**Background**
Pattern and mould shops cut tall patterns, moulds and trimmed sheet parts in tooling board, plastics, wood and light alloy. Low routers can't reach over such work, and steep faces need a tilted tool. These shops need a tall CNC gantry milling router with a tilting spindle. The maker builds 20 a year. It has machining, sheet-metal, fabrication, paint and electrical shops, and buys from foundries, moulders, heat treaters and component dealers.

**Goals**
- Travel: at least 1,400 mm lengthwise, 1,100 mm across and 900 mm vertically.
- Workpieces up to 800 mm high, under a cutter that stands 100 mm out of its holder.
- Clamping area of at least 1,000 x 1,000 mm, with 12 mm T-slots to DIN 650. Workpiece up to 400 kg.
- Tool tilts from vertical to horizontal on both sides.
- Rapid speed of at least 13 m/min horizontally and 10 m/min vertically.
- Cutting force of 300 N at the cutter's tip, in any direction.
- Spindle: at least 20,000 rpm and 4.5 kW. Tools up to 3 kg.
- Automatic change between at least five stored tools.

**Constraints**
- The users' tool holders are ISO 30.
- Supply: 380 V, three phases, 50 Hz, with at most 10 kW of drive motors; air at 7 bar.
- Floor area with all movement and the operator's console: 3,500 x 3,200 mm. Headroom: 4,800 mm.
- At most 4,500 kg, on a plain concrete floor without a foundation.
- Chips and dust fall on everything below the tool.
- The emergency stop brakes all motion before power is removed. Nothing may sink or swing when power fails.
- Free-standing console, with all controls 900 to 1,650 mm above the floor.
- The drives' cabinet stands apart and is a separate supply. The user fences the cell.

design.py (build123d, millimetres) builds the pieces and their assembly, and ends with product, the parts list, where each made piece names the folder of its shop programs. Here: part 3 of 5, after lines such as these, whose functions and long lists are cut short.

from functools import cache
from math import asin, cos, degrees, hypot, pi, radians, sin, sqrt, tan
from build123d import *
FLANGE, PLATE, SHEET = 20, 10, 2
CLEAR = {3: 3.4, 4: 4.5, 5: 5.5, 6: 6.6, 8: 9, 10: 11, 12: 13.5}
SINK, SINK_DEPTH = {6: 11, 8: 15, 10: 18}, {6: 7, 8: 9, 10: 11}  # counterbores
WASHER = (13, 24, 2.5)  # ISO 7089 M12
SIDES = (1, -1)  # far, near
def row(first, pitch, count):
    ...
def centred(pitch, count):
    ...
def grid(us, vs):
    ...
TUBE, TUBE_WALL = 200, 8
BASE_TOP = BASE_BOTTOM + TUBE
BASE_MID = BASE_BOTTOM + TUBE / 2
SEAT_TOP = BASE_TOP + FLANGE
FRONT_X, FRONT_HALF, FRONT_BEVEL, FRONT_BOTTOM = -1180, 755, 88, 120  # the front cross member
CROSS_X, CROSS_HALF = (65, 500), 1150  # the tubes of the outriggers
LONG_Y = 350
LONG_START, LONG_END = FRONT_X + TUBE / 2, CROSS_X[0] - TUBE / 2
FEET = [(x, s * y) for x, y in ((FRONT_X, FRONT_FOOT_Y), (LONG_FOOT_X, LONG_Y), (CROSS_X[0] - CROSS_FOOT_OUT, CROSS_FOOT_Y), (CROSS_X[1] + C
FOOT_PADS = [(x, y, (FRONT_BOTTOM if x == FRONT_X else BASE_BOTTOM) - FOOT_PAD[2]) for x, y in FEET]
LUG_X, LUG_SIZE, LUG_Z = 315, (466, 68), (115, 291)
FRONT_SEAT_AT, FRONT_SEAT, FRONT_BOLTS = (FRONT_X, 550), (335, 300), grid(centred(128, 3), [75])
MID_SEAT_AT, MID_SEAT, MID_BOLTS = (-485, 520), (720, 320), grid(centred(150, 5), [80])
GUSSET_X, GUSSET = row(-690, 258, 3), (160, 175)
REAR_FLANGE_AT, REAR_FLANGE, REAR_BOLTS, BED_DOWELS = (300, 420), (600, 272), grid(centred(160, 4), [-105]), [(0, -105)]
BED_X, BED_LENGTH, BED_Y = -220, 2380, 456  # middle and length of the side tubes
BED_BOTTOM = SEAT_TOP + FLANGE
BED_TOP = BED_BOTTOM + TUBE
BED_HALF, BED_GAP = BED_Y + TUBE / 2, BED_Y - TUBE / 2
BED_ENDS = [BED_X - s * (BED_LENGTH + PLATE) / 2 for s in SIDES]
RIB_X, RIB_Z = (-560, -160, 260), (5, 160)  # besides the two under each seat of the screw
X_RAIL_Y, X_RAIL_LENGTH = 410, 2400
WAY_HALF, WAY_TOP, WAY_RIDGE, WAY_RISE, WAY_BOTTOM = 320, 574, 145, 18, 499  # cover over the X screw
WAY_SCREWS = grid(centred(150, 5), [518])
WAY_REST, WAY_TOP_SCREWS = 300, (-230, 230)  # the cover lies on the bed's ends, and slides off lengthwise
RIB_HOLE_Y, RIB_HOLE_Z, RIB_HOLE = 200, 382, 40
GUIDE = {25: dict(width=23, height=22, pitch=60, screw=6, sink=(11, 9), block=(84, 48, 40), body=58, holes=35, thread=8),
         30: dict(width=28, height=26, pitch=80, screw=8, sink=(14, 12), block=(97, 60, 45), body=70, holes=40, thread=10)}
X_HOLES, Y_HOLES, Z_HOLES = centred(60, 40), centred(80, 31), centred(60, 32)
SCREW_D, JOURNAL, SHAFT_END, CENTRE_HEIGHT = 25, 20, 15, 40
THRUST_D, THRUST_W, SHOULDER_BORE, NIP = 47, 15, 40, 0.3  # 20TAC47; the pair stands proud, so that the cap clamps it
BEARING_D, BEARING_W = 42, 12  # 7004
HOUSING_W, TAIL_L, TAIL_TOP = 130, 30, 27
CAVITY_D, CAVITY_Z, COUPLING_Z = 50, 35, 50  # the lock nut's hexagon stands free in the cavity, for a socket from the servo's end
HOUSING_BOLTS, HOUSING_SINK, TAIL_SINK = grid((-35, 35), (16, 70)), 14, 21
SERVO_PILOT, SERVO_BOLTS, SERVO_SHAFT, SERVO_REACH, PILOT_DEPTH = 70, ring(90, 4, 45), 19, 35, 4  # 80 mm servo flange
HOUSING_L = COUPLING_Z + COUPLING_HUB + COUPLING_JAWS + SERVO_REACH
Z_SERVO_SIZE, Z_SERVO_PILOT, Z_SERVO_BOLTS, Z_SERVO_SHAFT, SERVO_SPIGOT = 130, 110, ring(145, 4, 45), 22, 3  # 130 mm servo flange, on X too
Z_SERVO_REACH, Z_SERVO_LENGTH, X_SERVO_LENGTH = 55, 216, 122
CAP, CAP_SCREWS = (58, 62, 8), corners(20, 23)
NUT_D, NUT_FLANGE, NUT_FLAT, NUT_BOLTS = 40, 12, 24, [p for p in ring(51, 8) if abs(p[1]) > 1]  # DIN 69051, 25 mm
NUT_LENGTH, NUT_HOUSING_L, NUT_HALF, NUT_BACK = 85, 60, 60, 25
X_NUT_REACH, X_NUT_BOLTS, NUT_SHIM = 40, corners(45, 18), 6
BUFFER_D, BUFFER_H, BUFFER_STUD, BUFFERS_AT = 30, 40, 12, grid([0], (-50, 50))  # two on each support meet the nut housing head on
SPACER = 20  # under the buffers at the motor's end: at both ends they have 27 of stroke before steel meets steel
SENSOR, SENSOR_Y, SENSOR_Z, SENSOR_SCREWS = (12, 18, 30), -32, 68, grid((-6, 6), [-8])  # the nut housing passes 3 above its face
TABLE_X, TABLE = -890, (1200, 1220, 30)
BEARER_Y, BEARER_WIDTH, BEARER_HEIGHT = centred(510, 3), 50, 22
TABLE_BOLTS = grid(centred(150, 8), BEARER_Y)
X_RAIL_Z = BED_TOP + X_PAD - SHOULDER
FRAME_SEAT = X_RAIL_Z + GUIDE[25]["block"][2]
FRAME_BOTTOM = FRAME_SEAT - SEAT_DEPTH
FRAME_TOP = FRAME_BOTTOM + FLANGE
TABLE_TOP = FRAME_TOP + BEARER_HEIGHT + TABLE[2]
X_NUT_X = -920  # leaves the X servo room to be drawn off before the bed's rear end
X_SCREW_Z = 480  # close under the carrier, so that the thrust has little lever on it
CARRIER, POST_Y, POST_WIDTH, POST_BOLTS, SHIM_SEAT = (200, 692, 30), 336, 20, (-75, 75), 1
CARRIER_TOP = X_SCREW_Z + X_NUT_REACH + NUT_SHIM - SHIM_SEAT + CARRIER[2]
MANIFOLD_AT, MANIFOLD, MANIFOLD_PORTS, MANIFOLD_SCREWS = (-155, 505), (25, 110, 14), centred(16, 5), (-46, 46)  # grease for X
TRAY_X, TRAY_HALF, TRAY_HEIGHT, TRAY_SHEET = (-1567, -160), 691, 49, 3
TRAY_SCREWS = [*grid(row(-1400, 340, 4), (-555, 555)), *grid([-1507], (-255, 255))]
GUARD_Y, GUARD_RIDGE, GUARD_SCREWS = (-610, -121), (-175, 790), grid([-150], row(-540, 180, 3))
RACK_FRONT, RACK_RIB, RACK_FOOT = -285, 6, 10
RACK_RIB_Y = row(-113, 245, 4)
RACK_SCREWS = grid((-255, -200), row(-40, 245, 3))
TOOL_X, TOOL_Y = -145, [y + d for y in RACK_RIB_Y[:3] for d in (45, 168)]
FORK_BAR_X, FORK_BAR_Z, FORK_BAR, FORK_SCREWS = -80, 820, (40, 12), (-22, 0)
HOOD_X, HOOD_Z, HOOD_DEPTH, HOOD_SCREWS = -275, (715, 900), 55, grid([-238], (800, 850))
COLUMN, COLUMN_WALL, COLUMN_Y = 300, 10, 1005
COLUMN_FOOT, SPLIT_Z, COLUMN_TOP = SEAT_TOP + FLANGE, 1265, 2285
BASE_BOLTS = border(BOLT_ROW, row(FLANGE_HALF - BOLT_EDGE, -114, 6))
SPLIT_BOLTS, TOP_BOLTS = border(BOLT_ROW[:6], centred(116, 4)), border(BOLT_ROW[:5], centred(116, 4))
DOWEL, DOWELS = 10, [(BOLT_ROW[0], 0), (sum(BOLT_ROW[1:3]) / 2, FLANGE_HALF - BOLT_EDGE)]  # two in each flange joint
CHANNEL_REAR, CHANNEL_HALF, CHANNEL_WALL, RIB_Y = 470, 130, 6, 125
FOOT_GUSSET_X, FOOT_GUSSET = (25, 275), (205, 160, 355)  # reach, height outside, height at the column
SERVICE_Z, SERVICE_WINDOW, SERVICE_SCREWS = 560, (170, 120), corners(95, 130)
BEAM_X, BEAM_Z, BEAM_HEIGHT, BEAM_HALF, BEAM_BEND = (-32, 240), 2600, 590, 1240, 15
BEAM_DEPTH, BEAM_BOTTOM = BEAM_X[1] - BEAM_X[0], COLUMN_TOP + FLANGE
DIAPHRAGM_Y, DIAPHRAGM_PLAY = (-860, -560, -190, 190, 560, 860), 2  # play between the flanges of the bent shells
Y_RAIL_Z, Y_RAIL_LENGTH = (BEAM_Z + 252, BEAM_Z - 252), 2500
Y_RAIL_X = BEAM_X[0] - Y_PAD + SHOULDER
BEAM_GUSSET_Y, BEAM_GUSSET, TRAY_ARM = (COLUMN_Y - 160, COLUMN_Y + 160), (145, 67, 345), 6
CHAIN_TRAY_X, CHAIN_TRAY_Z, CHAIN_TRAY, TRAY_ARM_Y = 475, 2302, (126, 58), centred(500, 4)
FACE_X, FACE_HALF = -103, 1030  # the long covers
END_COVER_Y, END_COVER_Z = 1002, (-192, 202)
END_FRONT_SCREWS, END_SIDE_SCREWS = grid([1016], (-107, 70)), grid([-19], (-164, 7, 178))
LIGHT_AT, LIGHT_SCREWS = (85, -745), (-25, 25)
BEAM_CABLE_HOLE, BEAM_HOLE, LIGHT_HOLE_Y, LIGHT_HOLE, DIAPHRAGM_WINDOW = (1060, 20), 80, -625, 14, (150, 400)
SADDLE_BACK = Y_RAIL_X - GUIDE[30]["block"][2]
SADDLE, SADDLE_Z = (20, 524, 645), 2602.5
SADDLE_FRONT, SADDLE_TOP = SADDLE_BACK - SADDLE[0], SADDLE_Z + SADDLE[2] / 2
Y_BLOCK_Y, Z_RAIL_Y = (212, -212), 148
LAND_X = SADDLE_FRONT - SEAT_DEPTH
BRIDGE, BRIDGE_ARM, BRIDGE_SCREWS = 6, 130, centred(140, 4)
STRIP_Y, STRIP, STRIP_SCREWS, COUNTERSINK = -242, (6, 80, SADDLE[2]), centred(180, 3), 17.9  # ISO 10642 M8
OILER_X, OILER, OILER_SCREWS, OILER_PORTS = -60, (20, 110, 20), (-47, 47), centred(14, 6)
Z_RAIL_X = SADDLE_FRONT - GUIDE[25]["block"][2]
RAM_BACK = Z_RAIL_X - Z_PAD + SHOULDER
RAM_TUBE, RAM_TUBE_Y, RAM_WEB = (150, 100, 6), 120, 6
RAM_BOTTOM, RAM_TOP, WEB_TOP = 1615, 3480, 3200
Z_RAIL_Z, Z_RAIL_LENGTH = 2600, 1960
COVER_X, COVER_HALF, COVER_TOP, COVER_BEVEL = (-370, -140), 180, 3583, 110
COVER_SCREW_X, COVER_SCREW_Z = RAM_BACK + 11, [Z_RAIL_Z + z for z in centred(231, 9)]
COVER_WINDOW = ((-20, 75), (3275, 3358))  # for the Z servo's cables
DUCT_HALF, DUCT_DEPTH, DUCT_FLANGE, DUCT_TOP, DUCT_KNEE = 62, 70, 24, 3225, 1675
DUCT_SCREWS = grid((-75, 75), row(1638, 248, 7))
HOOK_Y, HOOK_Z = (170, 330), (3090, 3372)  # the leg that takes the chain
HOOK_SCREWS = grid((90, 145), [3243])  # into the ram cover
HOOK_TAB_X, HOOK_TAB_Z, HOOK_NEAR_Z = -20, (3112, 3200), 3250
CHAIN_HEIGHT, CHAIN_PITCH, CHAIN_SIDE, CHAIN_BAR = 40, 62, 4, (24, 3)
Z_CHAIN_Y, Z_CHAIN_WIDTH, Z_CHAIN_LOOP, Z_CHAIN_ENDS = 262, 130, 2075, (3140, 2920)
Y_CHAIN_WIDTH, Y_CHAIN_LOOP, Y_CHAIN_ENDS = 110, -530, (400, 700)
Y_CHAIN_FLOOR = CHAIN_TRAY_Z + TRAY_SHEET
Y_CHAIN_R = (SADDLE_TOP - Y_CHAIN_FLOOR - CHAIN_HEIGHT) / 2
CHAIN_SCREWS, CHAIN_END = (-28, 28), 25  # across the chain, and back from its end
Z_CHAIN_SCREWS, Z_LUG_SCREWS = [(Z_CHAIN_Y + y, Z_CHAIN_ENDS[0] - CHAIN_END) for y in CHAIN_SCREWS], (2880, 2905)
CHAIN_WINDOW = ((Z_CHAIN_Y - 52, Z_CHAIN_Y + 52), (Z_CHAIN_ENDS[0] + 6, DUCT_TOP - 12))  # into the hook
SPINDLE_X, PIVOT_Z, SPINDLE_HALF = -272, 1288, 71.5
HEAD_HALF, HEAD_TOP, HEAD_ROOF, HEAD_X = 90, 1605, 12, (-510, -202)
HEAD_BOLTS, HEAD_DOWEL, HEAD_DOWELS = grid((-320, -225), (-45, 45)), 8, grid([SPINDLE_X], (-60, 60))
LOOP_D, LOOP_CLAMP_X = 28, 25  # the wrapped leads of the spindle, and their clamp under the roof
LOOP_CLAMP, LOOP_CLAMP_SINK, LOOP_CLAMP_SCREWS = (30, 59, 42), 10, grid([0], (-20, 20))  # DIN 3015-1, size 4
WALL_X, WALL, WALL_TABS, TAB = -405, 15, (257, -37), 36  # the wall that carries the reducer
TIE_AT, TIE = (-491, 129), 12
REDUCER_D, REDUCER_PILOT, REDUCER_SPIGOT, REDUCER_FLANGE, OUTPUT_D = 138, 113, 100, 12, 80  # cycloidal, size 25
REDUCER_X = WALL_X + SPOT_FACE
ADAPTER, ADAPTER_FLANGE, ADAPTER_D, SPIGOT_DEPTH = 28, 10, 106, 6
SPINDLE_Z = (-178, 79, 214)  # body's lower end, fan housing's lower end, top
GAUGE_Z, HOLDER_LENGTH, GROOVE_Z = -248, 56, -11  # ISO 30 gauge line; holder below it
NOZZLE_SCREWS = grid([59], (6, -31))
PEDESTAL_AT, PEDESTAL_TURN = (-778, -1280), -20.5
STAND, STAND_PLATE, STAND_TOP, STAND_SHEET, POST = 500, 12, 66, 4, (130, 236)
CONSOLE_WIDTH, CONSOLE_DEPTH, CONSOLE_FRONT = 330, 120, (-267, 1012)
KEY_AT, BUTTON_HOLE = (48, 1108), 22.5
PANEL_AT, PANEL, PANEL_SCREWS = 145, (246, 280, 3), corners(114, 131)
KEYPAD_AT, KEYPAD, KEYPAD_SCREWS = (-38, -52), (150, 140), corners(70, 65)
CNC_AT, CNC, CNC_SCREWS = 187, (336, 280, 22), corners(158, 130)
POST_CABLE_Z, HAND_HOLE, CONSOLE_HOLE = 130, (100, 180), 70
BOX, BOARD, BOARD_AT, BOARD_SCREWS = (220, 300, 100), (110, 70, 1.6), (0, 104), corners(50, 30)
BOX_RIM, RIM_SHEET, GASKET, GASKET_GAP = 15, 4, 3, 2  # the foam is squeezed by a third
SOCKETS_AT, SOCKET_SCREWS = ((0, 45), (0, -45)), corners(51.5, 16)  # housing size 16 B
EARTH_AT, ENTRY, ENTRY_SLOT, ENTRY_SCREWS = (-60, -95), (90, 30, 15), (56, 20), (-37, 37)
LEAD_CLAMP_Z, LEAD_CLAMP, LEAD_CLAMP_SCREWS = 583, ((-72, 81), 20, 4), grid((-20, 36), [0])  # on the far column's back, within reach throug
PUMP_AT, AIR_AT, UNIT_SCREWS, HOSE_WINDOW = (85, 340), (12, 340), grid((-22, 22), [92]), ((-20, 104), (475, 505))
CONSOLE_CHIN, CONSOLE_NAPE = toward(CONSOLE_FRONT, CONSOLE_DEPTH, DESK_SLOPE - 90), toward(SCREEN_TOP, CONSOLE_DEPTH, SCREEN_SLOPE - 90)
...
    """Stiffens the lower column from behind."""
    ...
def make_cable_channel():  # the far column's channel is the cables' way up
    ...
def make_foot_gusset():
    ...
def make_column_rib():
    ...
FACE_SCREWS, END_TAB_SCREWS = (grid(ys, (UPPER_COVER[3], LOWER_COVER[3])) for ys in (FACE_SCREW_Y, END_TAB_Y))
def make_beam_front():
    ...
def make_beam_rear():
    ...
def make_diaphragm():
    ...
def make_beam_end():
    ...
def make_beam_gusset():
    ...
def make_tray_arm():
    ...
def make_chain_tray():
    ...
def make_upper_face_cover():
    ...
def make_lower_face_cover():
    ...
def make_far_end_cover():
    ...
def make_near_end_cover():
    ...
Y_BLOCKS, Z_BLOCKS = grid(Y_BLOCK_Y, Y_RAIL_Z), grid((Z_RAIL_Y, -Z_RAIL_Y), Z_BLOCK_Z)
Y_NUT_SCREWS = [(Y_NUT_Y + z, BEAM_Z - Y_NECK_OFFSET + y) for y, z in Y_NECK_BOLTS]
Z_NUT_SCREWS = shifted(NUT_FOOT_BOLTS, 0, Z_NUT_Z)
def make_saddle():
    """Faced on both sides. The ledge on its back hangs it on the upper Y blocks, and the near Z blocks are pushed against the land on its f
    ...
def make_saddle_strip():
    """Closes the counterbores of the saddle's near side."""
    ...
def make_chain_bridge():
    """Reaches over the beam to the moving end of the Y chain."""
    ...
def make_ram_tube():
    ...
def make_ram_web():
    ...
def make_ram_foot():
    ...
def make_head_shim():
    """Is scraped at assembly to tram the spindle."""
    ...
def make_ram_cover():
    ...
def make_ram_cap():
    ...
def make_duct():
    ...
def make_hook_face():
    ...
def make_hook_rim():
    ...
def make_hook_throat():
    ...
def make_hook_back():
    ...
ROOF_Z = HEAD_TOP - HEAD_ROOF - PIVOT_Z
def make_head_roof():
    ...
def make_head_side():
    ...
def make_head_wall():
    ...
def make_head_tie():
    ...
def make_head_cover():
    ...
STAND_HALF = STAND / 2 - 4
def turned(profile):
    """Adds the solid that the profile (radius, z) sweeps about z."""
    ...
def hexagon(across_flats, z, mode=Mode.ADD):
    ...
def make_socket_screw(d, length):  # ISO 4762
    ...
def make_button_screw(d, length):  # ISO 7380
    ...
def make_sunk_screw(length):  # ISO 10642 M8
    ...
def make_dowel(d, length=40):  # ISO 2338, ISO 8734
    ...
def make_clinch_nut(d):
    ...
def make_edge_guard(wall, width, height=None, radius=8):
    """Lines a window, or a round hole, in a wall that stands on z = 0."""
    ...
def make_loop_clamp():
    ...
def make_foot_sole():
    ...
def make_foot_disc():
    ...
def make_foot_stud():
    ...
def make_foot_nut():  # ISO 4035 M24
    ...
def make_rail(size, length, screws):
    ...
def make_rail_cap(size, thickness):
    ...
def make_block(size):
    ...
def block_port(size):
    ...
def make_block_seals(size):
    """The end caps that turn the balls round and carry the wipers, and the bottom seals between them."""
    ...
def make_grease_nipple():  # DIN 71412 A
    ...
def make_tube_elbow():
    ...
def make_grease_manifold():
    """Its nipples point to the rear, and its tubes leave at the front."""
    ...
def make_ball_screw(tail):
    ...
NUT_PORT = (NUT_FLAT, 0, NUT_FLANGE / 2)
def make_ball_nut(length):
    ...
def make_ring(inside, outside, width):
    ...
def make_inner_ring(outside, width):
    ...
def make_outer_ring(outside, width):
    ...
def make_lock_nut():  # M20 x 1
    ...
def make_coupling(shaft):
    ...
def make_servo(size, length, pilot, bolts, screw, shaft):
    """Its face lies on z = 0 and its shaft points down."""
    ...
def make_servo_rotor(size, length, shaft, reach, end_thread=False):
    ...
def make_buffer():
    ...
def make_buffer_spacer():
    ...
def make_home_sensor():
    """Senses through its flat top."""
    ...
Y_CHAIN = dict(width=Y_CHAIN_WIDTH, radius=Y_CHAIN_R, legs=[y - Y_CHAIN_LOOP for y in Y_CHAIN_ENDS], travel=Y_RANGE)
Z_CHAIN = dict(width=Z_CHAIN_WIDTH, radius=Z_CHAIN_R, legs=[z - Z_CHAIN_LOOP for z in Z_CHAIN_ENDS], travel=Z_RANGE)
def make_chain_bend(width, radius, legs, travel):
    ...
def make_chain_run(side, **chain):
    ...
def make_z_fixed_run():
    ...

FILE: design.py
def make_spindle_hood():
    """The fan's lead enters here."""
    with BuildPart() as p:
        with BuildSketch(Plane.XZ) as s:
            patch((10, 68), (SPINDLE_Z[2], SPINDLE_Z[2] + 32))
            fillet(s.vertices().group_by(Axis.Y)[-1], 12)
        extrude(amount=22, both=True)
    return p.part


AIR_PORT = (140, 0, 132)


def make_spindle_elbow():
    """Takes the air that releases the tool."""
    with BuildPart() as p:
        with Locations(Plane((SPINDLE_HALF + 14, 0, AIR_PORT[2] - 20), z_dir=REAR)):
            Cylinder(6, AIR_PORT[0] - SPINDLE_HALF - 14, align=ABOVE)
        with Locations(AIR_PORT):
            Cylinder(8, 30, align=BELOW)
    return p.part


def make_spindle_nose():
    low = SPINDLE_Z[0]
    with BuildPart() as p:
        turned([(30.3, low), (66.5, low), (66.5, low - 23), (55, low - 23), (55, low - 52), (20.05, low - 52), (20.05, low - 0.1 - 4), (30.3, low - 0.1 - 4)])
    return p.part


TAPER, PULL_STUD = [(15.875, 0), (8.9, 47.8)], [(4.5, 47.8), (4.5, 66), (6.5, 67), (6.5, 72), (0, 72)]  # ISO 30, DIN 69871


def make_spindle_shaft():
    low = SPINDLE_Z[0]
    with BuildPart() as p:
        turned([*[(r, z + GAUGE_Z) for r, z in (*TAPER, (6.5, 47.8), *PULL_STUD[-2:])], (0, 49), (20, 49), (20, 19.9), (30, 19.9), (30, low - 4), (20, low - 4), (20, low - 52.1), (31, low - 52.1), (31, GAUGE_Z)])
    return p.part


def make_tool_holder():
    with BuildPart() as p:
        turned([*(TAPER + PULL_STUD)[::-1], (15.875, -3), (25, -3), (25, GROOVE_Z + 4), (22, GROOVE_Z + 2), (22, GROOVE_Z - 2), (25, GROOVE_Z - 4), (25, -19), (21, -19), (21, -33),
                (25, -33), (25, 4 - HOLDER_LENGTH), (21, -HOLDER_LENGTH), (6, -HOLDER_LENGTH), (6, -25), (0, -25)])
    return p.part


def make_t_nut():  # DIN 508, M8 x 10
    with BuildPart() as p:
        cuboid(span(15), span(15), (-6, 0))
        cuboid(span(9.7), span(15), (0, 6))
        rod(8, (-6, 6), CUT)
    return p.part


def make_tool_fork():
    """Lies about the holder's groove, and opens toward +y."""
    reach = FORK_BAR_X - TOOL_X
    with BuildPart() as p:
        with BuildSketch():
            patch((-31, reach), (-34, 14), 5)
            Circle(22, mode=CUT)
            patch(span(43), (0, 20), mode=CUT)
        extrude(amount=2, both=True)
        cuboid(span(FORK_BAR[0], reach), (-34, 14), (-4, 4))
        holes([(reach, y, 4) for y in FORK_SCREWS], UP, CLEAR[5], 8)
    return p.part


NOZZLE_X, NOZZLE_Y = 36, -HEAD_HALF - 11
NOZZLE_PATH = [(NOZZLE_X, NOZZLE_Y, -92), (NOZZLE_X + 4, NOZZLE_Y - 2, -108), (16, NOZZLE_Y - 4, -136), (-20, NOZZLE_Y, -162), (-52, NOZZLE_Y + 8, -176)]


def make_nozzle_block():
    with BuildPart() as p:
        cuboid(span(24, NOZZLE_X - 2), (-HEAD_HALF, NOZZLE_Y - 11), (-48, 20))
        cuboid((NOZZLE_X, NOZZLE_SCREWS[0][0] + 9), (-HEAD_HALF, -HEAD_HALF - 6), (-42, 22))
        holes(on_y(-HEAD_HALF, NOZZLE_SCREWS), FAR, CLEAR[5], 6)
        holes([(NOZZLE_X, NOZZLE_Y, -48)], DOWN, 12, 10)
    return p.part


def make_nozzle_valve():
    with BuildPart() as p:
        with Locations((NOZZLE_X, NOZZLE_Y)):
            rod(19, (NOZZLE_PATH[0][2], -48))
            rod(12, (-48, -38))
            rod(8, (NOZZLE_PATH[0][2], NOZZLE_PATH[0][2] + 8), CUT)
        cuboid(span(26, NOZZLE_X), (NOZZLE_Y, NOZZLE_Y - 22), span(6, -70))
    return p.part


def make_nozzle_hose():
    path = Edge.make_spline(NOZZLE_PATH, tangents=[DOWN, Vector(NOZZLE_PATH[-1]) - NOZZLE_PATH[-2]])
    joints = [path.position_at(i / 10) for i in range(11)]
    joints[1] = Vector(NOZZLE_PATH[0]) + (0, 0, -13)
    with BuildPart() as p:
        for a, b in zip(joints, joints[1:]):
            with Locations(Plane(a, z_dir=b - a)):
                Cone(5, 8.5, (b - a).length + 2 * (b is not joints[-1]), align=ABOVE)
        with Locations(joints[0], Plane(joints[-1], z_dir=joints[-1] - joints[-2])):
            Cylinder(4, 8, align=ABOVE)  # spigots
    return p.part, Plane(joints[-1], z_dir=joints[-1] - joints[-2])


def make_nozzle_tip():
    with BuildPart() as p:
        Cone(8, 3, 20, align=ABOVE)
        rod(8, (0, 8), CUT)
    return p.part


def make_work_light():
    with BuildPart() as p:
        fold(Plane.YZ, [(56, -70), (56, 0), (-56, 0), (-56, -70)], 3, span(24))
        with Locations(Pos(0, 0, -62) * Rot(0, 35, 0)):
            Box(76, 106, 26)
            with Locations(*[(0, y, 13) for y in centred(14, 7)]):
                Box(60, 3, 8, align=ABOVE)
        holes([(0, y, 0) for y in LIGHT_SCREWS], UP, CLEAR[6], 3)
    return p.part


def make_cnc_case():
    with BuildPart() as p:
        with BuildSketch():
            RectangleRounded(*CNC[:2], 8)
        extrude(amount=6)
        with BuildSketch():
            RectangleRounded(CNC[0] - 30, CNC[1] - 8, 8)
        extrude(amount=CNC[2])
        cuboid(span(CNC[0] - 46), span(CNC[1] - 46), (-55, 0))
        cuboid(span(158, 58), span(212), (CNC[2] - 3, CNC[2]), CUT)
        holes(on_z(6, CNC_SCREWS), UP, CLEAR[4], 6)
    return p.part


def make_cnc_screen():
    with BuildPart() as p:
        cuboid(span(158, 58), span(212), (CNC[2] - 3, CNC[2] - 1))
    return p.part


def make_cnc_keys():
    with BuildPart() as p:
        cuboid((-146, -30), span(252), (0, 0.6))
        with Locations(*grid(row(-136, 17, 5), centred(25, 10))):
            Box(14, 21, 2.5, align=ABOVE)
        with Locations(*grid([-41], centred(25, 10))):
            Box(14, 16, 2.5, align=ABOVE)
    return p.part


def make_keypad():
    with BuildPart() as p:
        with BuildSketch():
            RectangleRounded(*KEYPAD, 3)
            dots(KEYPAD_SCREWS, CLEAR[3])
        extrude(amount=2)
        with Locations(*grid(centred(22, 6), centred(31, 4))):
            Box(18, 26, 4.5, align=ABOVE)
        rod(24, (-12, 0))
    return p.part


def panel_barrel(bezel, height):
    """The M22 barrel of a control for a 22 mm hole, with its bezel on the panel."""
    rod(22, (-40, 0))
    rod(bezel, (0, height))


def make_stop_collar():
    with BuildPart() as p:
        panel_barrel(58, 4)
        rod(30, (0, 16))
    return p.part


def make_stop_mushroom():
    with BuildPart() as p:
        rod(42, (16, 38))
        fillet(p.edges().sort_by(Axis.Z)[-1], 6)
    return p.part


def make_push_button():
    with BuildPart() as p:
        panel_barrel(29, 9)
        rod(21, (0, 12))
    return p.part


def make_rotary_switch():
    with BuildPart() as p:
        panel_barrel(32, 6)
        rod(25, (0, 24))
        cuboid((0, 17), span(5), (6, 24))
    return p.part


def make_key_switch():
    with BuildPart() as p:
        panel_barrel(29, 10)
        rod(16, (0, 13))
        cuboid(span(2), span(22), (13, 36))  # the key
        with BuildSketch(Plane.XY.offset(30)):  # the spare one on its ring
            with Locations((0, -14)):
                Circle(10)
                Circle(8.5, mode=CUT)
            with Locations((0, -30)):
                Circle(8)
            patch(span(5), (-60, -30))
        extrude(amount=2)
    return p.part


def make_gland():  # M20
    with BuildPart() as p:
        rod(20, (-12, 0))
        hexagon(24, (0, 5))
        rod(23, (0, 24))
        rod(12.4, (-12, 24), CUT)
    return p.part


def make_socket():
    with BuildPart() as p:
        with BuildSketch():
            RectangleRounded(114, 44, 4)
            dots(SOCKET_SCREWS, CLEAR[4])
        extrude(amount=4)
        cuboid(span(92), span(42), (0, 28))
        cuboid(span(82), span(33), (-16, 0))
        cuboid(span(82), span(33), (10, 28), CUT)
    return p.part


def service_unit(bowl):
    cuboid(span(64), (80, 102), (0, 3))
    cuboid(span(62), (30, 82), (0, 66))
    with Locations(Plane((0, 30, 34), z_dir=NEAR)):
        Cylinder(bowl / 2, 120, align=ABOVE)
    holes(on_z(3, UNIT_SCREWS), UP, CLEAR[5], 3)


def make_oil_pump():
    with BuildPart() as p:
        service_unit(60)
    return p.part


def make_oil_distributor():
    with BuildPart() as p:
        Box(*OILER, align=ABOVE)
        holes([(0, y, OILER[2]) for y in OILER_SCREWS], UP, CLEAR[5], OILER[2])
    return p.part


def make_air_unit():
    with BuildPart() as p:
        service_unit(42)
        with Locations((0, 56)):
            rod(40, (66, 80))  # gauge
    return p.part


# ================================================================ assembly
COPIES = {}


def placed(name, piece, places):
    """Copies of a piece at the given places, noted under its name."""
    COPIES[name] = [(place.location if isinstance(place, Plane) else place) * piece for place in places]
    return COPIES[name]


def pair(x, y, z, turn=(0, 0, 0)):
    """A place on the far side, and its mirror image, which a symmetric piece reaches by the turn."""
    return [Pos(x, y, z), Pos(x, -y, z) * Rot(*turn)]


def facing(points, way):
    return [Plane(p, z_dir=way).location for p in points]


def within(frames, places):
    return [(frame.location if isinstance(frame, Plane) else frame) * place for frame in frames for place in places]


def both_sides(spots, x=0, y=0):
    return [(x + a, s * (y + b)) for s in SIDES for a, b in spots]


if __name__ == "__main__":
    OVER, ROUND = (180, 0, 0), (0, 0, 180)
    TAIL_FRAMES = [drive.offset(tail) for drive, tail in zip(DRIVES, TAILS)]
    NUT_FRAMES = [drive.offset(nut) for drive, nut in zip(DRIVES, NUTS)]
    SERVO_FRAMES = [drive.offset(HOUSING_L) for drive in DRIVES]
    SEAT = Pos(-CENTRE_HEIGHT, 0, 0)
    X_RAILS = pair(BED_X, X_RAIL_Y, X_RAIL_Z, ROUND)
    Y_RAILS = [Plane((Y_RAIL_X, 0, z), (0, s, 0), FRONT) for s, z in zip(SIDES, Y_RAIL_Z)]
    Z_RAILS = [Plane((Z_RAIL_X, s * Z_RAIL_Y, Z_RAIL_Z), (0, 0, -s), REAR) for s in SIDES]
    BLOCKS_25 = [*[Pos(x, y, X_RAIL_Z) for x, y in X_BLOCKS], *[Plane((Z_RAIL_X, y, z), UP, REAR) for y, z in Z_BLOCKS]]
    BLOCKS_30 = [Plane((Y_RAIL_X, y, z), (0, y, 0), FRONT) for y, z in Y_BLOCKS]
    NUT_FLANGES = within(NUT_FRAMES, [Pos(0, 0, NUT_HOUSING_L / 2)])
    NUT_ELBOWS = within(NUT_FLANGES, [Plane(NUT_PORT, NEAR, REAR).location])
    BLOCK_ELBOWS = [*within(BLOCKS_25[:4], [Plane(block_port(25), FAR, REAR).location]),
                    *[block.location * Plane(block_port(25), (0, y, 0), REAR).location for block, (y, _) in zip(BLOCKS_25[4:], Z_BLOCKS)]]
    BED_BOLTS = both_sides(FRONT_BOLTS, *FRONT_SEAT_AT) + both_sides(MID_BOLTS, *MID_SEAT_AT) + both_sides(REAR_BOLTS, *REAR_FLANGE_AT)
    X_SERVO, Z_SERVO = (frame.offset(FLANGE) for frame in SERVO_FRAMES[::2])
    BUFFERS = [place for tail, drive in zip(TAIL_FRAMES, DRIVES) for place in (*within([tail], facing(on_z(0, BUFFERS_AT), UP)), *within([drive], facing(on_z(-SPACER, BUFFERS_AT), DOWN)))]
    LOCK_NUTS = [place for drive, tail in zip(DRIVES, TAIL_FRAMES) for place in (drive.offset(2 * THRUST_W - NIP), tail.offset(-2 * BEARING_W).location * Rot(*OVER))]
    HEAD_FRAME = Pos(SPINDLE_X, 0, PIVOT_Z)
    CLAMP_FRAME = HEAD_FRAME * Pos(LOOP_CLAMP_X, 0, ROOF_Z)
    REDUCER = Plane((REDUCER_X, 0, PIVOT_Z), NEAR, FRONT)
    TILT_SERVO = REDUCER.offset(REDUCER_FLANGE + ADAPTER)
    FORK_Z = FORK_BAR_Z + FORK_BAR[1] + 4
    HOOK = Pos(COVER_X[0], 0, DUCT_TOP)
    Y_LOOP = Plane((CHAIN_TRAY_X, Y_CHAIN_LOOP, Y_CHAIN_FLOOR + CHAIN_HEIGHT / 2 + Y_CHAIN_R), FAR, REAR)
    Z_LOOP = Plane(((COVER_X[0] + SADDLE_FRONT) / 2, Z_CHAIN_Y, Z_CHAIN_LOOP), UP, NEAR)
    PEDESTAL = Pos(*PEDESTAL_AT) * Rot(0, 0, PEDESTAL_TURN)
    CONSOLE = PEDESTAL * Pos(0, 0, CONSOLE_CHIN[1])
    PANEL_FRAME, CNC_FRAME = PEDESTAL * DESK.location, PEDESTAL * SCREEN.location
    PANEL_TOP = PANEL_FRAME * Pos(0, 0, PANEL[2])
    KEY = PEDESTAL * Plane((KEY_AT[0], -CONSOLE_WIDTH / 2, KEY_AT[1]), REAR, NEAR).location
    GLAND = PEDESTAL * Plane((0, POST[1] / 2, POST_CABLE_Z), z_dir=FAR).location
    BOX_FRAME = Plane((CHANNEL_REAR, COLUMN_Y, SERVICE_Z), FAR, REAR).location
    LEAD_CLAMP_FRAME = Plane((COLUMN, COLUMN_Y, LEAD_CLAMP_Z), FAR, REAR).location
    LID = BOX_FRAME * Pos(0, 0, BOX[2] + GASKET_GAP)
    BOX_FLOOR = BOX_FRAME * Plane((0, SHEET - BOX[1] / 2, BOX[2] / 2), REAR, FAR).location
    ENTRY_FIXINGS = within([BOX_FLOOR], [Pos(x, 0) for x in ENTRY_SCREWS])
    nozzle_hose, nozzle_end = make_nozzle_hose()
    END_COVER_SCREWS = facing([(FACE_X - SHEET, s * y, BEAM_Z + z) for s in SIDES for y, z in END_FRONT_SCREWS], FRONT)
    DUCT_FIXINGS = facing(on_x(COVER_X[0] - SHEET, DUCT_SCREWS + HOOK_SCREWS), FRONT)
    HOOK_FIXINGS = [*facing([(COVER_X[0] + HOOK_TAB_X, HOOK_Y[1], z) for z in HOOK_TAB_Z], FAR),
                    *facing([(COVER_X[0] + HOOK_TAB_X, y, z) for y, z in [*grid(HOOK_Y[:1], HOOK_TAB_Z), (-DUCT_HALF, HOOK_NEAR_Z)]], NEAR)]
    SOCKET_FIXINGS = within([LID * Pos(*spot, SHEET) for spot in SOCKETS_AT], [Pos(*spot) for spot in SOCKET_SCREWS])
    CONSOLE_FIXINGS = [*[PANEL_FRAME * Pos(*spot) for spot in PANEL_SCREWS], *[CNC_FRAME * Pos(*spot) for spot in CNC_SCREWS]]

    def behind(places, sheets):
        return within(places, [Pos(0, 0, -sheets * SHEET) * Rot(*OVER)])

    def window_guard(name, wall, x, window, y=0, z=0):
        """An edge guard in a window, given by its y and z, of a wall that starts at x."""
        (left, right), (low, high) = window
        return placed(name, make_edge_guard(wall, right - left, high - low), [Plane((x, y + (left + right) / 2, z + (low + high) / 2), FAR, REAR)])

    def facets(post_depth, turns):
        rise = Vector(STAND_HALF - post_depth / 2, 0, STAND_TOP - STAND_PLATE)
        return [PEDESTAL * Rot(0, 0, a) * Plane((-STAND_HALF, 0, STAND_PLATE), rise, rise.cross(Vector(FAR))).location for a in turns]

    assembly = Compound(children=[
        *placed("Front cheek", make_front_cheek(), [Pos(FRONT_X + s * TUBE / 2, 0, FRONT_BOTTOM) * Rot(0, 0, 90 + 90 * s) for s in SIDES]),  # Front cheek
        *placed("Front strap", make_front_strap(), [Pos(FRONT_X, 0, FRONT_BOTTOM)]),  # Front strap
        *placed("Front floor", make_front_floor(), [Pos(FRONT_X, 0, FRONT_BOTTOM)]),  # Front floor
        *placed("Cross tube", make_cross_tube(), [Pos(CROSS_X[0], 0, BASE_MID), Pos(CROSS_X[1], 0, BASE_MID) * Rot(*ROUND)]),  # Cross tube
        *placed("Long tube", make_long_tube(), pair(LONG_START, LONG_Y, BASE_MID)),  # Long tube
        *placed("Short tube", make_short_tube(), pair(CROSS_X[0] + TUBE / 2, LONG_Y, BASE_MID)),  # Short tube
        *placed("Outrigger end", make_outrigger_end(), pair(sum(CROSS_X) / 2, CROSS_HALF + PLATE / 2, BASE_MID)),  # Outrigger end
        *placed("Outrigger lug", make_outrigger_lug(), [place for z in LUG_Z for place in pair(LUG_X, CROSS_HALF + PLATE, z, OVER)]),  # Outrigger lug
        *placed("Foot pad", make_foot_pad(), [Pos(point) for point in FOOT_PADS]),  # Foot pad
        *placed("Front seat", make_front_seat(), pair(*FRONT_SEAT_AT, BASE_TOP + FLANGE / 2, ROUND)),  # Front seat
        *placed("Mid seat", make_mid_seat(), pair(*MID_SEAT_AT, BASE_TOP + FLANGE / 2, ROUND)),  # Mid seat
        *placed("Seat gusset", make_seat_gusset(), [place for x in GUSSET_X for place in pair(x, LONG_Y + TUBE / 2, BASE_TOP, ROUND)]),  # Seat gusset
        *placed("Column seat", make_column_seat(), [Pos(0, COLUMN_Y, BASE_TOP + FLANGE / 2)]),  # Column seat
        *placed("Near column seat", make_near_column_seat(), [Pos(0, -COLUMN_Y, BASE_TOP + FLANGE / 2)]),  # Near column seat
        *placed("Foot sole", make_foot_sole(), [Pos(x, y) for x, y in FEET]),  # Foot sole
        *placed("Foot disc", make_foot_disc(), [Pos(x, y) for x, y in FEET]),  # Foot disc
        *placed("Foot stud", make_foot_stud(), [Pos(x, y) for x, y in FEET]),  # Foot stud
        *placed("Foot nut", make_foot_nut(), facing(FOOT_PADS, DOWN)),  # Foot nut

        *placed("Bed tube", make_bed_tube(), pair(BED_X, BED_Y, BED_BOTTOM + TUBE / 2)),  # Bed tube
        *placed("Bed end", make_bed_end(), [Pos(x, 0, BED_BOTTOM) for x in BED_ENDS]),  # Bed end
        *placed("Bed rib", make_bed_rib(), [Pos(x, 0, BED_BOTTOM) for x in (*TAIL_RIB_X, *RIB_X, *DRIVE_RIB_X)]),  # Bed rib
        *placed("Thrust deck", make_thrust_deck(), [Pos(sum(DRIVE_RIB_X) / 2, 0, z) for z in (DECK_TOP, RIB_HOLE_Z - RIB_HOLE / 2)]),  # Thrust deck
        *placed("Bed lip", make_bed_lip(), pair(BED_X, BED_HALF, BED_TOP + 2, ROUND)),  # Bed lip
        *placed("Front flange", make_front_flange(), pair(*FRONT_SEAT_AT, SEAT_TOP + FLANGE / 2, ROUND)),  # Front flange
        *placed("Mid flange", make_mid_flange(), pair(*MID_SEAT_AT, SEAT_TOP + FLANGE / 2, ROUND)),  # Mid flange
        *placed("Rear flange", make_rear_flange(), pair(*REAR_FLANGE_AT, SEAT_TOP + FLANGE / 2, ROUND)),  # Rear flange
        *placed("Bed washer", make_ring(*WASHER), facing(on_z(BED_BOTTOM, BED_BOLTS), UP)),  # Bed washer
        *placed("Bed bolt", make_socket_screw(12, 40), facing(on_z(BED_BOTTOM + WASHER[2], BED_BOLTS), UP)),  # Bed bolt

        *placed("Bed dowel", make_dowel(DOWEL), facing(on_z(BED_BOTTOM, both_sides(BED_DOWELS, *REAR_FLANGE_AT)), DOWN)),  # Bed dowel
        *placed("X rail pad", make_x_rail_pad(), X_RAILS),  # X rail pad
        *placed("X rail", make_rail(25, X_RAIL_LENGTH, X_HOLES), X_RAILS),  # X rail
        *placed("Way cover", make_way_cover(), pair(BED_X, 0, WAY_TOP, ROUND)),  # Way cover
        *placed("Way top screw", make_button_screw(4, 8), facing(on_z(WAY_TOP, grid(BED_ENDS, WAY_TOP_SCREWS)), UP)),  # Way top screw
        *placed("Way cover end", make_way_cover_end(), [Pos(x - s * (PLATE + SHEET) / 2, 0, WAY_TOP) for s, x in zip(SIDES, BED_ENDS)]),  # Way cover end
        *placed("Way cover screw", make_button_screw(5, 10), [p for s, x in zip(SIDES, BED_ENDS) for p in facing(on_x(x - s * (PLATE / 2 + SHEET), WAY_SCREWS), (-s, 0, 0))]),  # Way cover screw

        *placed("Block 25", make_block(25), BLOCKS_25),  # Block 25
        *placed("Block seals 25", make_block_seals(25), BLOCKS_25),  # Block seals 25
        *placed("Block 30", make_block(30), BLOCKS_30),  # Block 30
        *placed("Block seals 30", make_block_seals(30), BLOCKS_30),  # Block seals 30
        *placed("X rail screw", make_socket_screw(6, 25), within(X_RAILS, [Pos(x, 0, 13) for x in X_HOLES])),  # X rail screw
        *placed("Y rail screw", make_socket_screw(8, 25), within(Y_RAILS, [Pos(x, 0, 14) for x in Y_HOLES])),  # Y rail screw
        *placed("Z rail screw", make_socket_screw(6, 25), within(Z_RAILS, [Pos(x, 0, 13) for x in Z_HOLES])),  # Z rail screw
        *placed("Rail cap", make_rail_cap(30, 3.3), within(Y_RAILS, [Pos(x, 0, GUIDE[30]["height"]) for x in Y_HOLES])),  # Rail cap
        *placed("X rail cap", make_rail_cap(25, 2.5), within(X_RAILS, [Pos(x, 0, GUIDE[25]["height"]) for x in X_HOLES])),  # X rail cap
        *placed("Z rail cap", make_rail_cap(25, 2.5), within(Z_RAILS, [Pos(x, 0, GUIDE[25]["height"]) for x in Z_HOLES])),  # Z rail cap
        *placed("Block elbow", make_tube_elbow(), BLOCK_ELBOWS),  # Block elbow
        *placed("Grease nipple", make_grease_nipple(), within(BLOCKS_30, facing([block_port(30)], REAR))),  # Grease nipple

        *placed("Drive seat", make_drive_seat(), within(DRIVES, [SEAT])),  # Drive seat
        *placed("Tail seat", make_tail_seat(), within(TAIL_FRAMES, [SEAT])),  # Tail seat
        *placed("Drive housing", make_drive_housing(), DRIVES),  # Drive housing
        *placed("Housing screw", make_socket_screw(8, 80), within(DRIVES, facing(on_x(CENTRE_HEIGHT - HOUSING_SINK, HOUSING_BOLTS), REAR))),  # Housing screw
        *placed("Thrust outer ring", make_outer_ring(THRUST_D, THRUST_W), within(DRIVES, [Pos(0, 0, z) for z in row(-NIP, THRUST_W, 2)])),  # Thrust outer ring
        *placed("Thrust inner ring", make_inner_ring(THRUST_D, THRUST_W), within(DRIVES, [Pos(0, 0, z) for z in row(-NIP, THRUST_W, 2)])),  # Thrust inner ring
        *placed("Bearing cap", make_bearing_cap(), within(DRIVES, [Pos(0, 0, -NIP)])),  # Bearing cap
        *placed("Cap screw", make_socket_screw(5, 16), within(DRIVES, facing(on_z(-CAP[2] - NIP, CAP_SCREWS), DOWN))),  # Cap screw
        *placed("Lock nut", make_lock_nut(), LOCK_NUTS),  # Lock nut
        *placed("X coupling", make_coupling(Z_SERVO_SHAFT), [X_DRIVE.offset(COUPLING_Z)]),  # X coupling
        *placed("Coupling", make_coupling(SERVO_SHAFT), [Y_DRIVE.offset(COUPLING_Z)]),  # Coupling
        *placed("Z coupling", make_coupling(Z_SERVO_SHAFT), [Z_DRIVE.offset(COUPLING_Z)]),  # Z coupling
        *placed("Servo", make_servo(80, 124, SERVO_PILOT, SERVO_BOLTS, 6, SERVO_SHAFT), SERVO_FRAMES[1:2]),  # Servo
        *placed("Servo rotor", make_servo_rotor(80, 124, SERVO_SHAFT, SERVO_REACH), SERVO_FRAMES[1:2]),  # Servo rotor
        *placed("Servo screw", make_socket_screw(6, 20), within(SERVO_FRAMES[1:2], facing(on_z(8, SERVO_BOLTS), UP))),  # Servo screw
        *placed("Servo adapter", make_servo_adapter(), SERVO_FRAMES[::2]),  # Servo adapter
        *placed("Adapter screw", make_socket_screw(6, 20), within([X_SERVO, Z_SERVO], facing(on_z(-PILOT_DEPTH - SINK_DEPTH[6], SERVO_BOLTS), UP))),  # Adapter screw
        *placed("X servo", make_servo(Z_SERVO_SIZE, X_SERVO_LENGTH, Z_SERVO_PILOT, Z_SERVO_BOLTS, 8, Z_SERVO_SHAFT), [X_SERVO]),  # X servo
        *placed("X servo rotor", make_servo_rotor(Z_SERVO_SIZE, X_SERVO_LENGTH, Z_SERVO_SHAFT, Z_SERVO_REACH), [X_SERVO]),  # X servo rotor
        *placed("X servo screw", make_socket_screw(8, 20), within([X_SERVO], facing(on_z(8, Z_SERVO_BOLTS), UP))),  # X servo screw
        *placed("Z servo", make_servo(Z_SERVO_SIZE, Z_SERVO_LENGTH, Z_SERVO_PILOT, Z_SERVO_BOLTS, 8, Z_SERVO_SHAFT), within([Z_SERVO], [Rot(0, 0, -90)])),  # Z servo
        *placed("Z servo rotor", make_servo_rotor(Z_SERVO_SIZE, Z_SERVO_LENGTH, Z_SERVO_SHAFT, Z_SERVO_REACH), [Z_SERVO]),  # Z servo rotor
        *placed("Z servo screw", make_socket_screw(8, 20), within([Z_SERVO], facing(on_z(8, Z_SERVO_BOLTS), UP))),  # Z servo screw
        *placed("Tail support", make_tail_support(), TAIL_FRAMES),  # Tail support
        *placed("Tail screw", make_socket_screw(8, 60), within(TAIL_FRAMES, facing([(TAIL_TOP - TAIL_SINK, y, -TAIL_L / 2) for y, _ in HOUSING_BOLTS[::2]], REAR))),  # Tail screw
        *placed("Tail outer ring", make_outer_ring(BEARING_D, BEARING_W), within(TAIL_FRAMES, [Pos(0, 0, z) for z in row(-BEARING_W, -BEARING_W, 2)])),  # Tail outer ring
        *placed("Tail inner ring", make_inner_ring(BEARING_D, BEARING_W), within(TAIL_FRAMES, [Pos(0, 0, z) for z in row(-BEARING_W, -BEARING_W, 2)])),  # Tail inner ring
        *placed("X screw", make_ball_screw(TAILS[0]), DRIVES[:1]),  # X screw
        *placed("Y screw", make_ball_screw(TAILS[1]), DRIVES[1:2]),  # Y screw
        *placed("Z screw", make_ball_screw(TAILS[2]), DRIVES[2:]),  # Z screw
        *placed("X ball nut", make_ball_nut(NUT_LENGTH), NUT_FLANGES[:1]),  # X ball nut
        *placed("Ball nut", make_ball_nut(NUT_LENGTH), NUT_FLANGES[1:]),  # Ball nut
        *placed("Nut elbow", make_tube_elbow(), NUT_ELBOWS),  # Nut elbow
        *placed("Ball nut screw", make_socket_screw(6, 20), within(NUT_FRAMES, facing(on_z(NUT_HOUSING_L / 2 + NUT_FLANGE, NUT_BOLTS), UP))),  # Ball nut screw
        *placed("X nut housing", make_x_nut_housing(), NUT_FRAMES[:1]),  # X nut housing
        *placed("Nut housing", make_nut_housing(), NUT_FRAMES[2:]),  # Nut housing
        *placed("Y nut housing", make_y_nut_housing(), NUT_FRAMES[1:2]),  # Y nut housing
        *placed("Buffer", make_buffer(), BUFFERS),  # Buffer
        *placed("Buffer spacer", make_buffer_spacer(), within(DRIVES, facing(on_z(0, BUFFERS_AT), DOWN))),  # Buffer spacer
        *placed("Home sensor", make_home_sensor(), within(TAIL_FRAMES, [Pos(-CENTRE_HEIGHT, SENSOR_Y, SENSOR_Z)])),  # Home sensor
        *placed("Sensor screw", make_socket_screw(3, 16), within(TAIL_FRAMES, facing(on_x(SENSOR[0] - 3 - CENTRE_HEIGHT, shifted(SENSOR_SCREWS, SENSOR_Y, SENSOR_Z)), REAR))),  # Sensor screw

        *placed("Nut shim", make_nut_shim(), within(NUT_FRAMES[:1], [Pos(X_NUT_REACH, 0, 0)])),  # Nut shim
        *placed("Carrier bar", make_carrier_bar(), [Pos(X_NUT_X, 0, CARRIER_TOP)]),  # Carrier bar
        *placed("Carrier post", make_carrier_post(), pair(X_NUT_X, POST_Y, FRAME_SEAT)),  # Carrier post
        *placed("Carrier screw", make_socket_screw(8, 50), within(NUT_FRAMES[:1], facing(on_x(CARRIER_TOP - X_SCREW_Z, X_NUT_BOLTS), REAR))),  # Carrier screw
        *placed("Table frame", make_table_frame(), [Pos(TABLE_X, 0, FRAME_BOTTOM)]),  # Table frame
        *placed("Table bearer", make_table_bearer(), [Pos(TABLE_X, y, FRAME_TOP) for y in BEARER_Y]),  # Table bearer
        *placed("X block screw", make_socket_screw(6, 25), facing(on_z(FRAME_TOP, block_bolts(25, X_BLOCKS)), UP)),  # X block screw
        *placed("Post screw", make_socket_screw(10, 35), facing(on_z(FRAME_TOP, POST_SCREWS), UP)),  # Post screw
        *placed("Grease manifold", make_grease_manifold(), [Pos(*MANIFOLD_AT, FRAME_BOTTOM)]),  # Grease manifold
        *placed("Manifold screw", make_socket_screw(6, 25), facing(on_z(FRAME_BOTTOM - MANIFOLD[2], shifted(grid([0], MANIFOLD_SCREWS), *MANIFOLD_AT)), DOWN)),  # Manifold screw
        *placed("Table tray", make_table_tray(), [Pos(TABLE_X, 0, FRAME_TOP)]),  # Table tray
        *placed("Chip guard", make_chip_guard(), [Pos(GUARD_RIDGE[0], GUARD_Y[1], FRAME_TOP)]),  # Chip guard
        *placed("Tray screw", make_button_screw(5, 10), facing(on_z(FRAME_TOP + TRAY_SHEET, TRAY_SCREWS + GUARD_SCREWS), UP)),  # Tray screw
        *placed("Table", make_table(), [Pos(TABLE_X, 0, TABLE_TOP)]),  # Table
        *placed("Table screw", make_socket_screw(10, 35), facing(on_z(TABLE_TOP - SINK_DEPTH[10], shifted(TABLE_BOLTS, TABLE_X, 0)), UP)),  # Table screw
        *placed("Rack foot", make_rack_foot(), [Pos(RACK_FRONT, 0, FRAME_TOP)]),  # Rack foot
        *placed("Rack rib", make_rack_rib(), [Pos(RACK_FRONT, y, RACK_FLOOR) for y in RACK_RIB_Y]),  # Rack rib
        *placed("Fork bar", make_fork_bar(), [Pos(FORK_BAR_X, 0, FORK_BAR_Z)]),  # Fork bar
        *placed("Rack screw", make_socket_screw(8, 25), facing(on_z(RACK_FLOOR, RACK_SCREWS), UP)),  # Rack screw
        *placed("Tool fork", make_tool_fork(), [Pos(TOOL_X, y, FORK_Z) for y in TOOL_Y]),  # Tool fork
        *placed("Fork screw", make_socket_screw(5, 16), facing([(FORK_BAR_X, y + d, FORK_Z + 4) for y in TOOL_Y for d in FORK_SCREWS], UP)),  # Fork screw
        *placed("Tool holder", make_tool_holder(), [HEAD_FRAME * Pos(0, 0, GAUGE_Z), *[Pos(TOOL_X, y, FORK_Z - GROOVE_Z) for y in TOOL_Y[:2]]]),  # Tool holder
        *placed("Rack hood", make_rack_hood(), [Pos(HOOD_X, 0, HOOD_Z[0])]),  # Rack hood
        *placed("Hood screw", make_button_screw(5, 8), [*facing(on_y(RACK_SPAN[1] + SHEET, HOOD_SCREWS), FAR), *facing(on_y(RACK_SPAN[0] - SHEET, HOOD_SCREWS), NEAR)]),  # Hood screw

        *placed("Column base", make_column_base(), [Pos(0, COLUMN_Y, COLUMN_FOOT - FLANGE / 2)]),  # Column base
        *placed("Near column base", make_near_column_base(), [Pos(0, -COLUMN_Y, COLUMN_FOOT - FLANGE / 2)]),  # Near column base
        *placed("Lower column", make_lower_column(), pair(COLUMN / 2, COLUMN_Y, COLUMN_FOOT)),  # Lower column
        *placed("Column channel", make_column_channel(), [Pos(COLUMN, -COLUMN_Y, COLUMN_FOOT)]),  # Column channel
        *placed("Cable channel", make_cable_channel(), [Pos(COLUMN, COLUMN_Y, COLUMN_FOOT)]),  # Cable channel
        *placed("Foot gusset", make_foot_gusset(), [Pos(x, s * (COLUMN_Y - COLUMN / 2), COLUMN_FOOT) * Rot(0, 0, 90 - 90 * s) for s in SIDES for x in FOOT_GUSSET_X]),  # Foot gusset
        *placed("Lower flange", make_lower_flange(), pair(0, COLUMN_Y, SPLIT_Z - FLANGE / 2)),  # Lower flange
        *placed("Upper flange", make_upper_flange(), pair(0, COLUMN_Y, SPLIT_Z + FLANGE / 2)),  # Upper flange
        *placed("Upper column", make_upper_column(), pair(COLUMN / 2, COLUMN_Y, SPLIT_Z + FLANGE)),  # Upper column
        *placed("Column rib", make_column_rib(), [Pos(COLUMN, s * COLUMN_Y + y, SPLIT_Z + FLANGE) for s in SIDES for y in (-RIB_Y, RIB_Y)]),  # Column rib
        *placed("Top flange", make_top_flange(), pair(0, COLUMN_Y, COLUMN_TOP - FLANGE / 2)),  # Top flange
        *placed("Base washer", make_ring(*WASHER), facing(on_z(COLUMN_FOOT, both_sides(BASE_BOLTS, 0, COLUMN_Y)), UP)),  # Base washer
        *placed("Base bolt", make_socket_screw(12, 40), facing(on_z(COLUMN_FOOT + WASHER[2], both_sides(BASE_BOLTS, 0, COLUMN_Y)), UP)),  # Base bolt
        *placed("Column bolt", make_socket_screw(12, 35), facing(on_z(SPLIT_Z - FLANGE, both_sides(SPLIT_BOLTS, 0, COLUMN_Y)), DOWN)),  # Column bolt
        *placed("Beam bolt", make_socket_screw(12, 35), facing(on_z(COLUMN_TOP - FLANGE, both_sides(TOP_BOLTS, 0, COLUMN_Y)), DOWN)),  # Beam bolt
        *placed("Base dowel", make_dowel(DOWEL), facing(on_z(COLUMN_FOOT, both_sides(DOWELS, 0, COLUMN_Y)), DOWN)),  # Base dowel
        *placed("Column dowel", make_dowel(DOWEL), [Pos(x, s * COLUMN_Y + y, SPLIT_Z - FLANGE) for s in SIDES for x, y in DOWELS]),  # Column dowel
        *placed("Beam dowel", make_dowel(DOWEL), [Pos(x, s * COLUMN_Y + y, COLUMN_TOP - FLANGE) for s in SIDES for x, y in DOWELS]),  # Beam dowel

        *placed("Beam front", make_beam_front(), [Pos(BEAM_X[0], 0, BEAM_Z)]),  # Beam front
        *placed("Beam rear", make_beam_rear(), [Pos(BEAM_X[1], 0, BEAM_Z)]),  # Beam rear
        *placed("Diaphragm", make_diaphragm(), [Pos(sum(BEAM_X) / 2, y, BEAM_Z) for y in DIAPHRAGM_Y]),  # Diaphragm
        *placed("Beam end", make_beam_end(), pair(sum(BEAM_X) / 2, BEAM_HALF + PLATE / 2, BEAM_Z)),  # Beam end
        *placed("Beam foot", make_beam_foot(), pair(0, COLUMN_Y, COLUMN_TOP + FLANGE / 2)),  # Beam foot
        *placed("Beam gusset", make_beam_gusset(), [place for y in BEAM_GUSSET_Y for place in pair(BEAM_X[1], y, BEAM_BOTTOM)]),  # Beam gusset
        *placed("Tray arm", make_tray_arm(), [Pos(BEAM_X[1], y, CHAIN_TRAY_Z) for y in TRAY_ARM_Y]),  # Tray arm
        *placed("Chain tray", make_chain_tray(), [Pos(CHAIN_TRAY_X, 0, CHAIN_TRAY_Z)]),  # Chain tray
        *placed("Y rail pad", make_y_rail_pad(), Y_RAILS),  # Y rail pad
        *placed("Y rail", make_rail(30, Y_RAIL_LENGTH, Y_HOLES), Y_RAILS),  # Y rail
        *placed("Upper face cover", make_upper_face_cover(), [Pos(BEAM_X[0], 0, BEAM_Z)]),  # Upper face cover
        *placed("Lower face cover", make_lower_face_cover(), [Pos(BEAM_X[0], 0, BEAM_Z)]),  # Lower face cover
        *placed("Face cover screw", make_button_screw(5, 10), facing(on_x(BEAM_X[0] - SHEET, shifted(FACE_SCREWS, 0, BEAM_Z)), FRONT)),  # Face cover screw
        *placed("Far end cover", make_far_end_cover(), [Pos(FACE_X - SHEET, END_COVER_Y, BEAM_Z)]),  # Far end cover
        *placed("Near end cover", make_near_end_cover(), [Pos(FACE_X - SHEET, -END_COVER_Y, BEAM_Z)]),  # Near end cover
        *placed("End cover screw", make_button_screw(5, 8), END_COVER_SCREWS),  # End cover screw
        *placed("End tab screw", make_button_screw(5, 12), facing(on_x(BEAM_X[0] - 2 * SHEET, shifted(END_TAB_SCREWS, 0, BEAM_Z)), FRONT)),  # End tab screw
        *placed("Face cover nut", make_clinch_nut(5), behind(END_COVER_SCREWS, 2)),  # Face cover nut
        *placed("End flap screw", make_button_screw(5, 10), [p for s in SIDES for p in facing(on_y(s * (BEAM_HALF + PLATE + SHEET), shifted(END_SIDE_SCREWS, 0, BEAM_Z)), (0, s, 0))]),  # End flap screw
        *placed("Beam grommet", make_edge_guard(PLATE, BEAM_HOLE), facing(on_x(BEAM_X[1], shifted([BEAM_CABLE_HOLE], 0, BEAM_Z)), FRONT)),  # Beam grommet
        *placed("Light grommet", make_edge_guard(PLATE, LIGHT_HOLE), [Pos(LIGHT_AT[0], LIGHT_HOLE_Y, BEAM_BOTTOM)]),  # Light grommet
        *placed("Work light", make_work_light(), [Pos(*LIGHT_AT, BEAM_BOTTOM)]),  # Work light
        *placed("Light screw", make_socket_screw(6, 12), facing([(LIGHT_AT[0], LIGHT_AT[1] + y, BEAM_BOTTOM - 3) for y in LIGHT_SCREWS], DOWN)),  # Light screw

        *placed("Saddle", make_saddle(), [Pos(SADDLE_BACK, 0, SADDLE_Z)]),  # Saddle
        *placed("Y block screw", make_socket_screw(8, 20), facing(on_x(SADDLE_FRONT + SINK_DEPTH[8], block_bolts(30, Y_BLOCKS)), FRONT)),  # Y block screw
        *placed("Z block screw", make_socket_screw(6, 20), facing(on_x(SADDLE_BACK - SINK_DEPTH[6], block_bolts(25, Z_BLOCKS)), REAR)),  # Z block screw
        *placed("Y nut screw", make_socket_screw(8, 25), facing(on_x(SADDLE_FRONT + SINK_DEPTH[8], Y_NUT_SCREWS), FRONT)),  # Y nut screw
        *placed("Z nut screw", make_socket_screw(8, 25), facing(on_x(SADDLE_BACK - SINK_DEPTH[8], Z_NUT_SCREWS), REAR)),  # Z nut screw
        *placed("Saddle strip", make_saddle_strip(), [Pos(LAND_X, 0, SADDLE_Z)]),  # Saddle strip
        *placed("Strip screw", make_sunk_screw(20), facing([(LAND_X - STRIP[0], STRIP_Y, SADDLE_Z + z) for z in STRIP_SCREWS], FRONT)),  # Strip screw
        *placed("Chain bridge", make_chain_bridge(), [Pos(SADDLE_FRONT, 0, SADDLE_TOP)]),  # Chain bridge
        *placed("Bridge screw", make_socket_screw(8, 20), facing([(SADDLE_BACK - SADDLE[0] / 2, y, SADDLE_TOP + BRIDGE) for y in BRIDGE_SCREWS], UP)),  # Bridge screw
        *placed("Oil distributor", make_oil_distributor(), [Pos(OILER_X, 0, SADDLE_TOP + BRIDGE)]),  # Oil distributor
        *placed("Distributor screw", make_socket_screw(5, 25), facing([(OILER_X, y, SADDLE_TOP + BRIDGE + OILER[2]) for y in OILER_SCREWS], UP)),  # Distributor screw
        *placed("Y fixed run", make_chain_run(-1, **Y_CHAIN), [Y_LOOP]),  # Y fixed run
        *placed("Y chain bend", make_chain_bend(**Y_CHAIN), [Y_LOOP]),  # Y chain bend
        *placed("Y moving run", make_chain_run(1, **Y_CHAIN), [Y_LOOP]),  # Y moving run
        *placed("Y chain screw", make_socket_screw(6, 12), facing([(CHAIN_TRAY_X + x, Y_CHAIN_ENDS[0] - CHAIN_END, SADDLE_TOP + BRIDGE) for x in CHAIN_SCREWS], UP)),  # Y chain screw
        *placed("Y anchor screw", make_socket_screw(6, 10), facing([(CHAIN_TRAY_X + x, Y_CHAIN_ENDS[1] - CHAIN_END, CHAIN_TRAY_Z) for x in CHAIN_SCREWS], DOWN)),  # Y anchor screw
        *placed("Z fixed run", make_z_fixed_run(), [Z_LOOP]),  # Z fixed run
        *placed("Z chain bend", make_chain_bend(**Z_CHAIN), [Z_LOOP]),  # Z chain bend
        *placed("Z moving run", make_chain_run(1, **Z_CHAIN), [Z_LOOP]),  # Z moving run
        *placed("Z chain screw", make_socket_screw(6, 10), facing(on_x(COVER_X[0] - SHEET, Z_CHAIN_SCREWS), FRONT)),  # Z chain screw
        *placed("Z anchor screw", make_socket_screw(6, 20), facing([(SADDLE_BACK - SADDLE[0] / 2, SADDLE[1] / 2 + 8, z) for z in Z_LUG_SCREWS], FAR)),  # Z anchor screw

        *placed("Ram tube", make_ram_tube(), pair(RAM_BACK - RAM_TUBE[0] / 2, RAM_TUBE_Y, RAM_BOTTOM + FLANGE, ROUND)),  # Ram tube
        *placed("Ram web", make_ram_web(), [Pos(RAM_BACK - RAM_TUBE[0], 0, RAM_BOTTOM + FLANGE)]),  # Ram web

        *placed("Ram foot", make_ram_foot(), [Pos(RAM_BACK, 0, RAM_BOTTOM)]),  # Ram foot
        *placed("Z rail pad", make_z_rail_pad(), Z_RAILS),  # Z rail pad
        *placed("Z rail", make_rail(25, Z_RAIL_LENGTH, Z_HOLES), Z_RAILS),  # Z rail
        *placed("Ram cover", make_ram_cover(), [Pos(COVER_X[0], 0, RAM_BOTTOM)]),  # Ram cover
        *placed("Ram cap", make_ram_cap(), [Pos(COVER_X[0], 0, COVER_TOP)]),  # Ram cap
        *placed("Ram cover screw", make_button_screw(5, 10), [p for s in SIDES for p in facing([(COVER_SCREW_X, s * COVER_HALF, z) for z in COVER_SCREW_Z], (0, s, 0))]),  # Ram cover screw
        *placed("Duct", make_duct(), [Pos(COVER_X[0], 0, RAM_BOTTOM)]),  # Duct
        *placed("Hook back", make_hook_back(), [HOOK]),  # Hook back
        *placed("Duct screw", make_button_screw(5, 8), DUCT_FIXINGS),  # Duct screw
        *placed("Ram cover nut", make_clinch_nut(5), behind(DUCT_FIXINGS, 2)),  # Ram cover nut
        *window_guard("Cover window guard", 2 * SHEET, COVER_X[0] - SHEET, COVER_WINDOW),  # Cover window guard
        *window_guard("Chain window guard", SHEET, COVER_X[0] - SHEET, CHAIN_WINDOW),  # Chain window guard
        *placed("Hook face", make_hook_face(), [HOOK * Pos(-DUCT_DEPTH, 0, 0)]),  # Hook face
        *placed("Hook rim", make_hook_rim(), [HOOK]),  # Hook rim
        *placed("Hook throat", make_hook_throat(), [HOOK]),  # Hook throat
        *placed("Hook screw", make_button_screw(5, 8), HOOK_FIXINGS),  # Hook screw
        *placed("Hook nut", make_clinch_nut(5), behind(HOOK_FIXINGS, 2)),  # Hook nut

        *placed("Head shim", make_head_shim(), [Pos(SPINDLE_X, 0, HEAD_TOP)]),  # Head shim
        *placed("Head roof", make_head_roof(), [HEAD_FRAME * Pos(0, 0, ROOF_Z)]),  # Head roof
        *placed("Head side", make_head_side(), pair(SPINDLE_X, HEAD_HALF - PLATE / 2, PIVOT_Z)),  # Head side
        *placed("Head wall", make_head_wall(), [Pos(WALL_X, 0, PIVOT_Z)]),  # Head wall
        *placed("Head tie", make_head_tie(), [Pos(TIE_AT[0], 0, PIVOT_Z + TIE_AT[1])]),  # Head tie
        *placed("Head bolt", make_socket_screw(10, 40), facing(on_z(HEAD_TOP - HEAD_ROOF, HEAD_BOLTS), DOWN)),  # Head bolt
        *placed("Head dowel", make_dowel(HEAD_DOWEL), facing(on_z(HEAD_TOP - HEAD_ROOF, HEAD_DOWELS), UP)),  # Head dowel
        *placed("Loop clamp", make_loop_clamp(), [CLAMP_FRAME]),  # Loop clamp
        *placed("Loop clamp screw", make_socket_screw(6, 40), within([CLAMP_FRAME], facing(on_z(LOOP_CLAMP_SINK - LOOP_CLAMP[2], LOOP_CLAMP_SCREWS), DOWN))),  # Loop clamp screw
        *placed("Head cover", make_head_cover(), [HEAD_FRAME]),  # Head cover
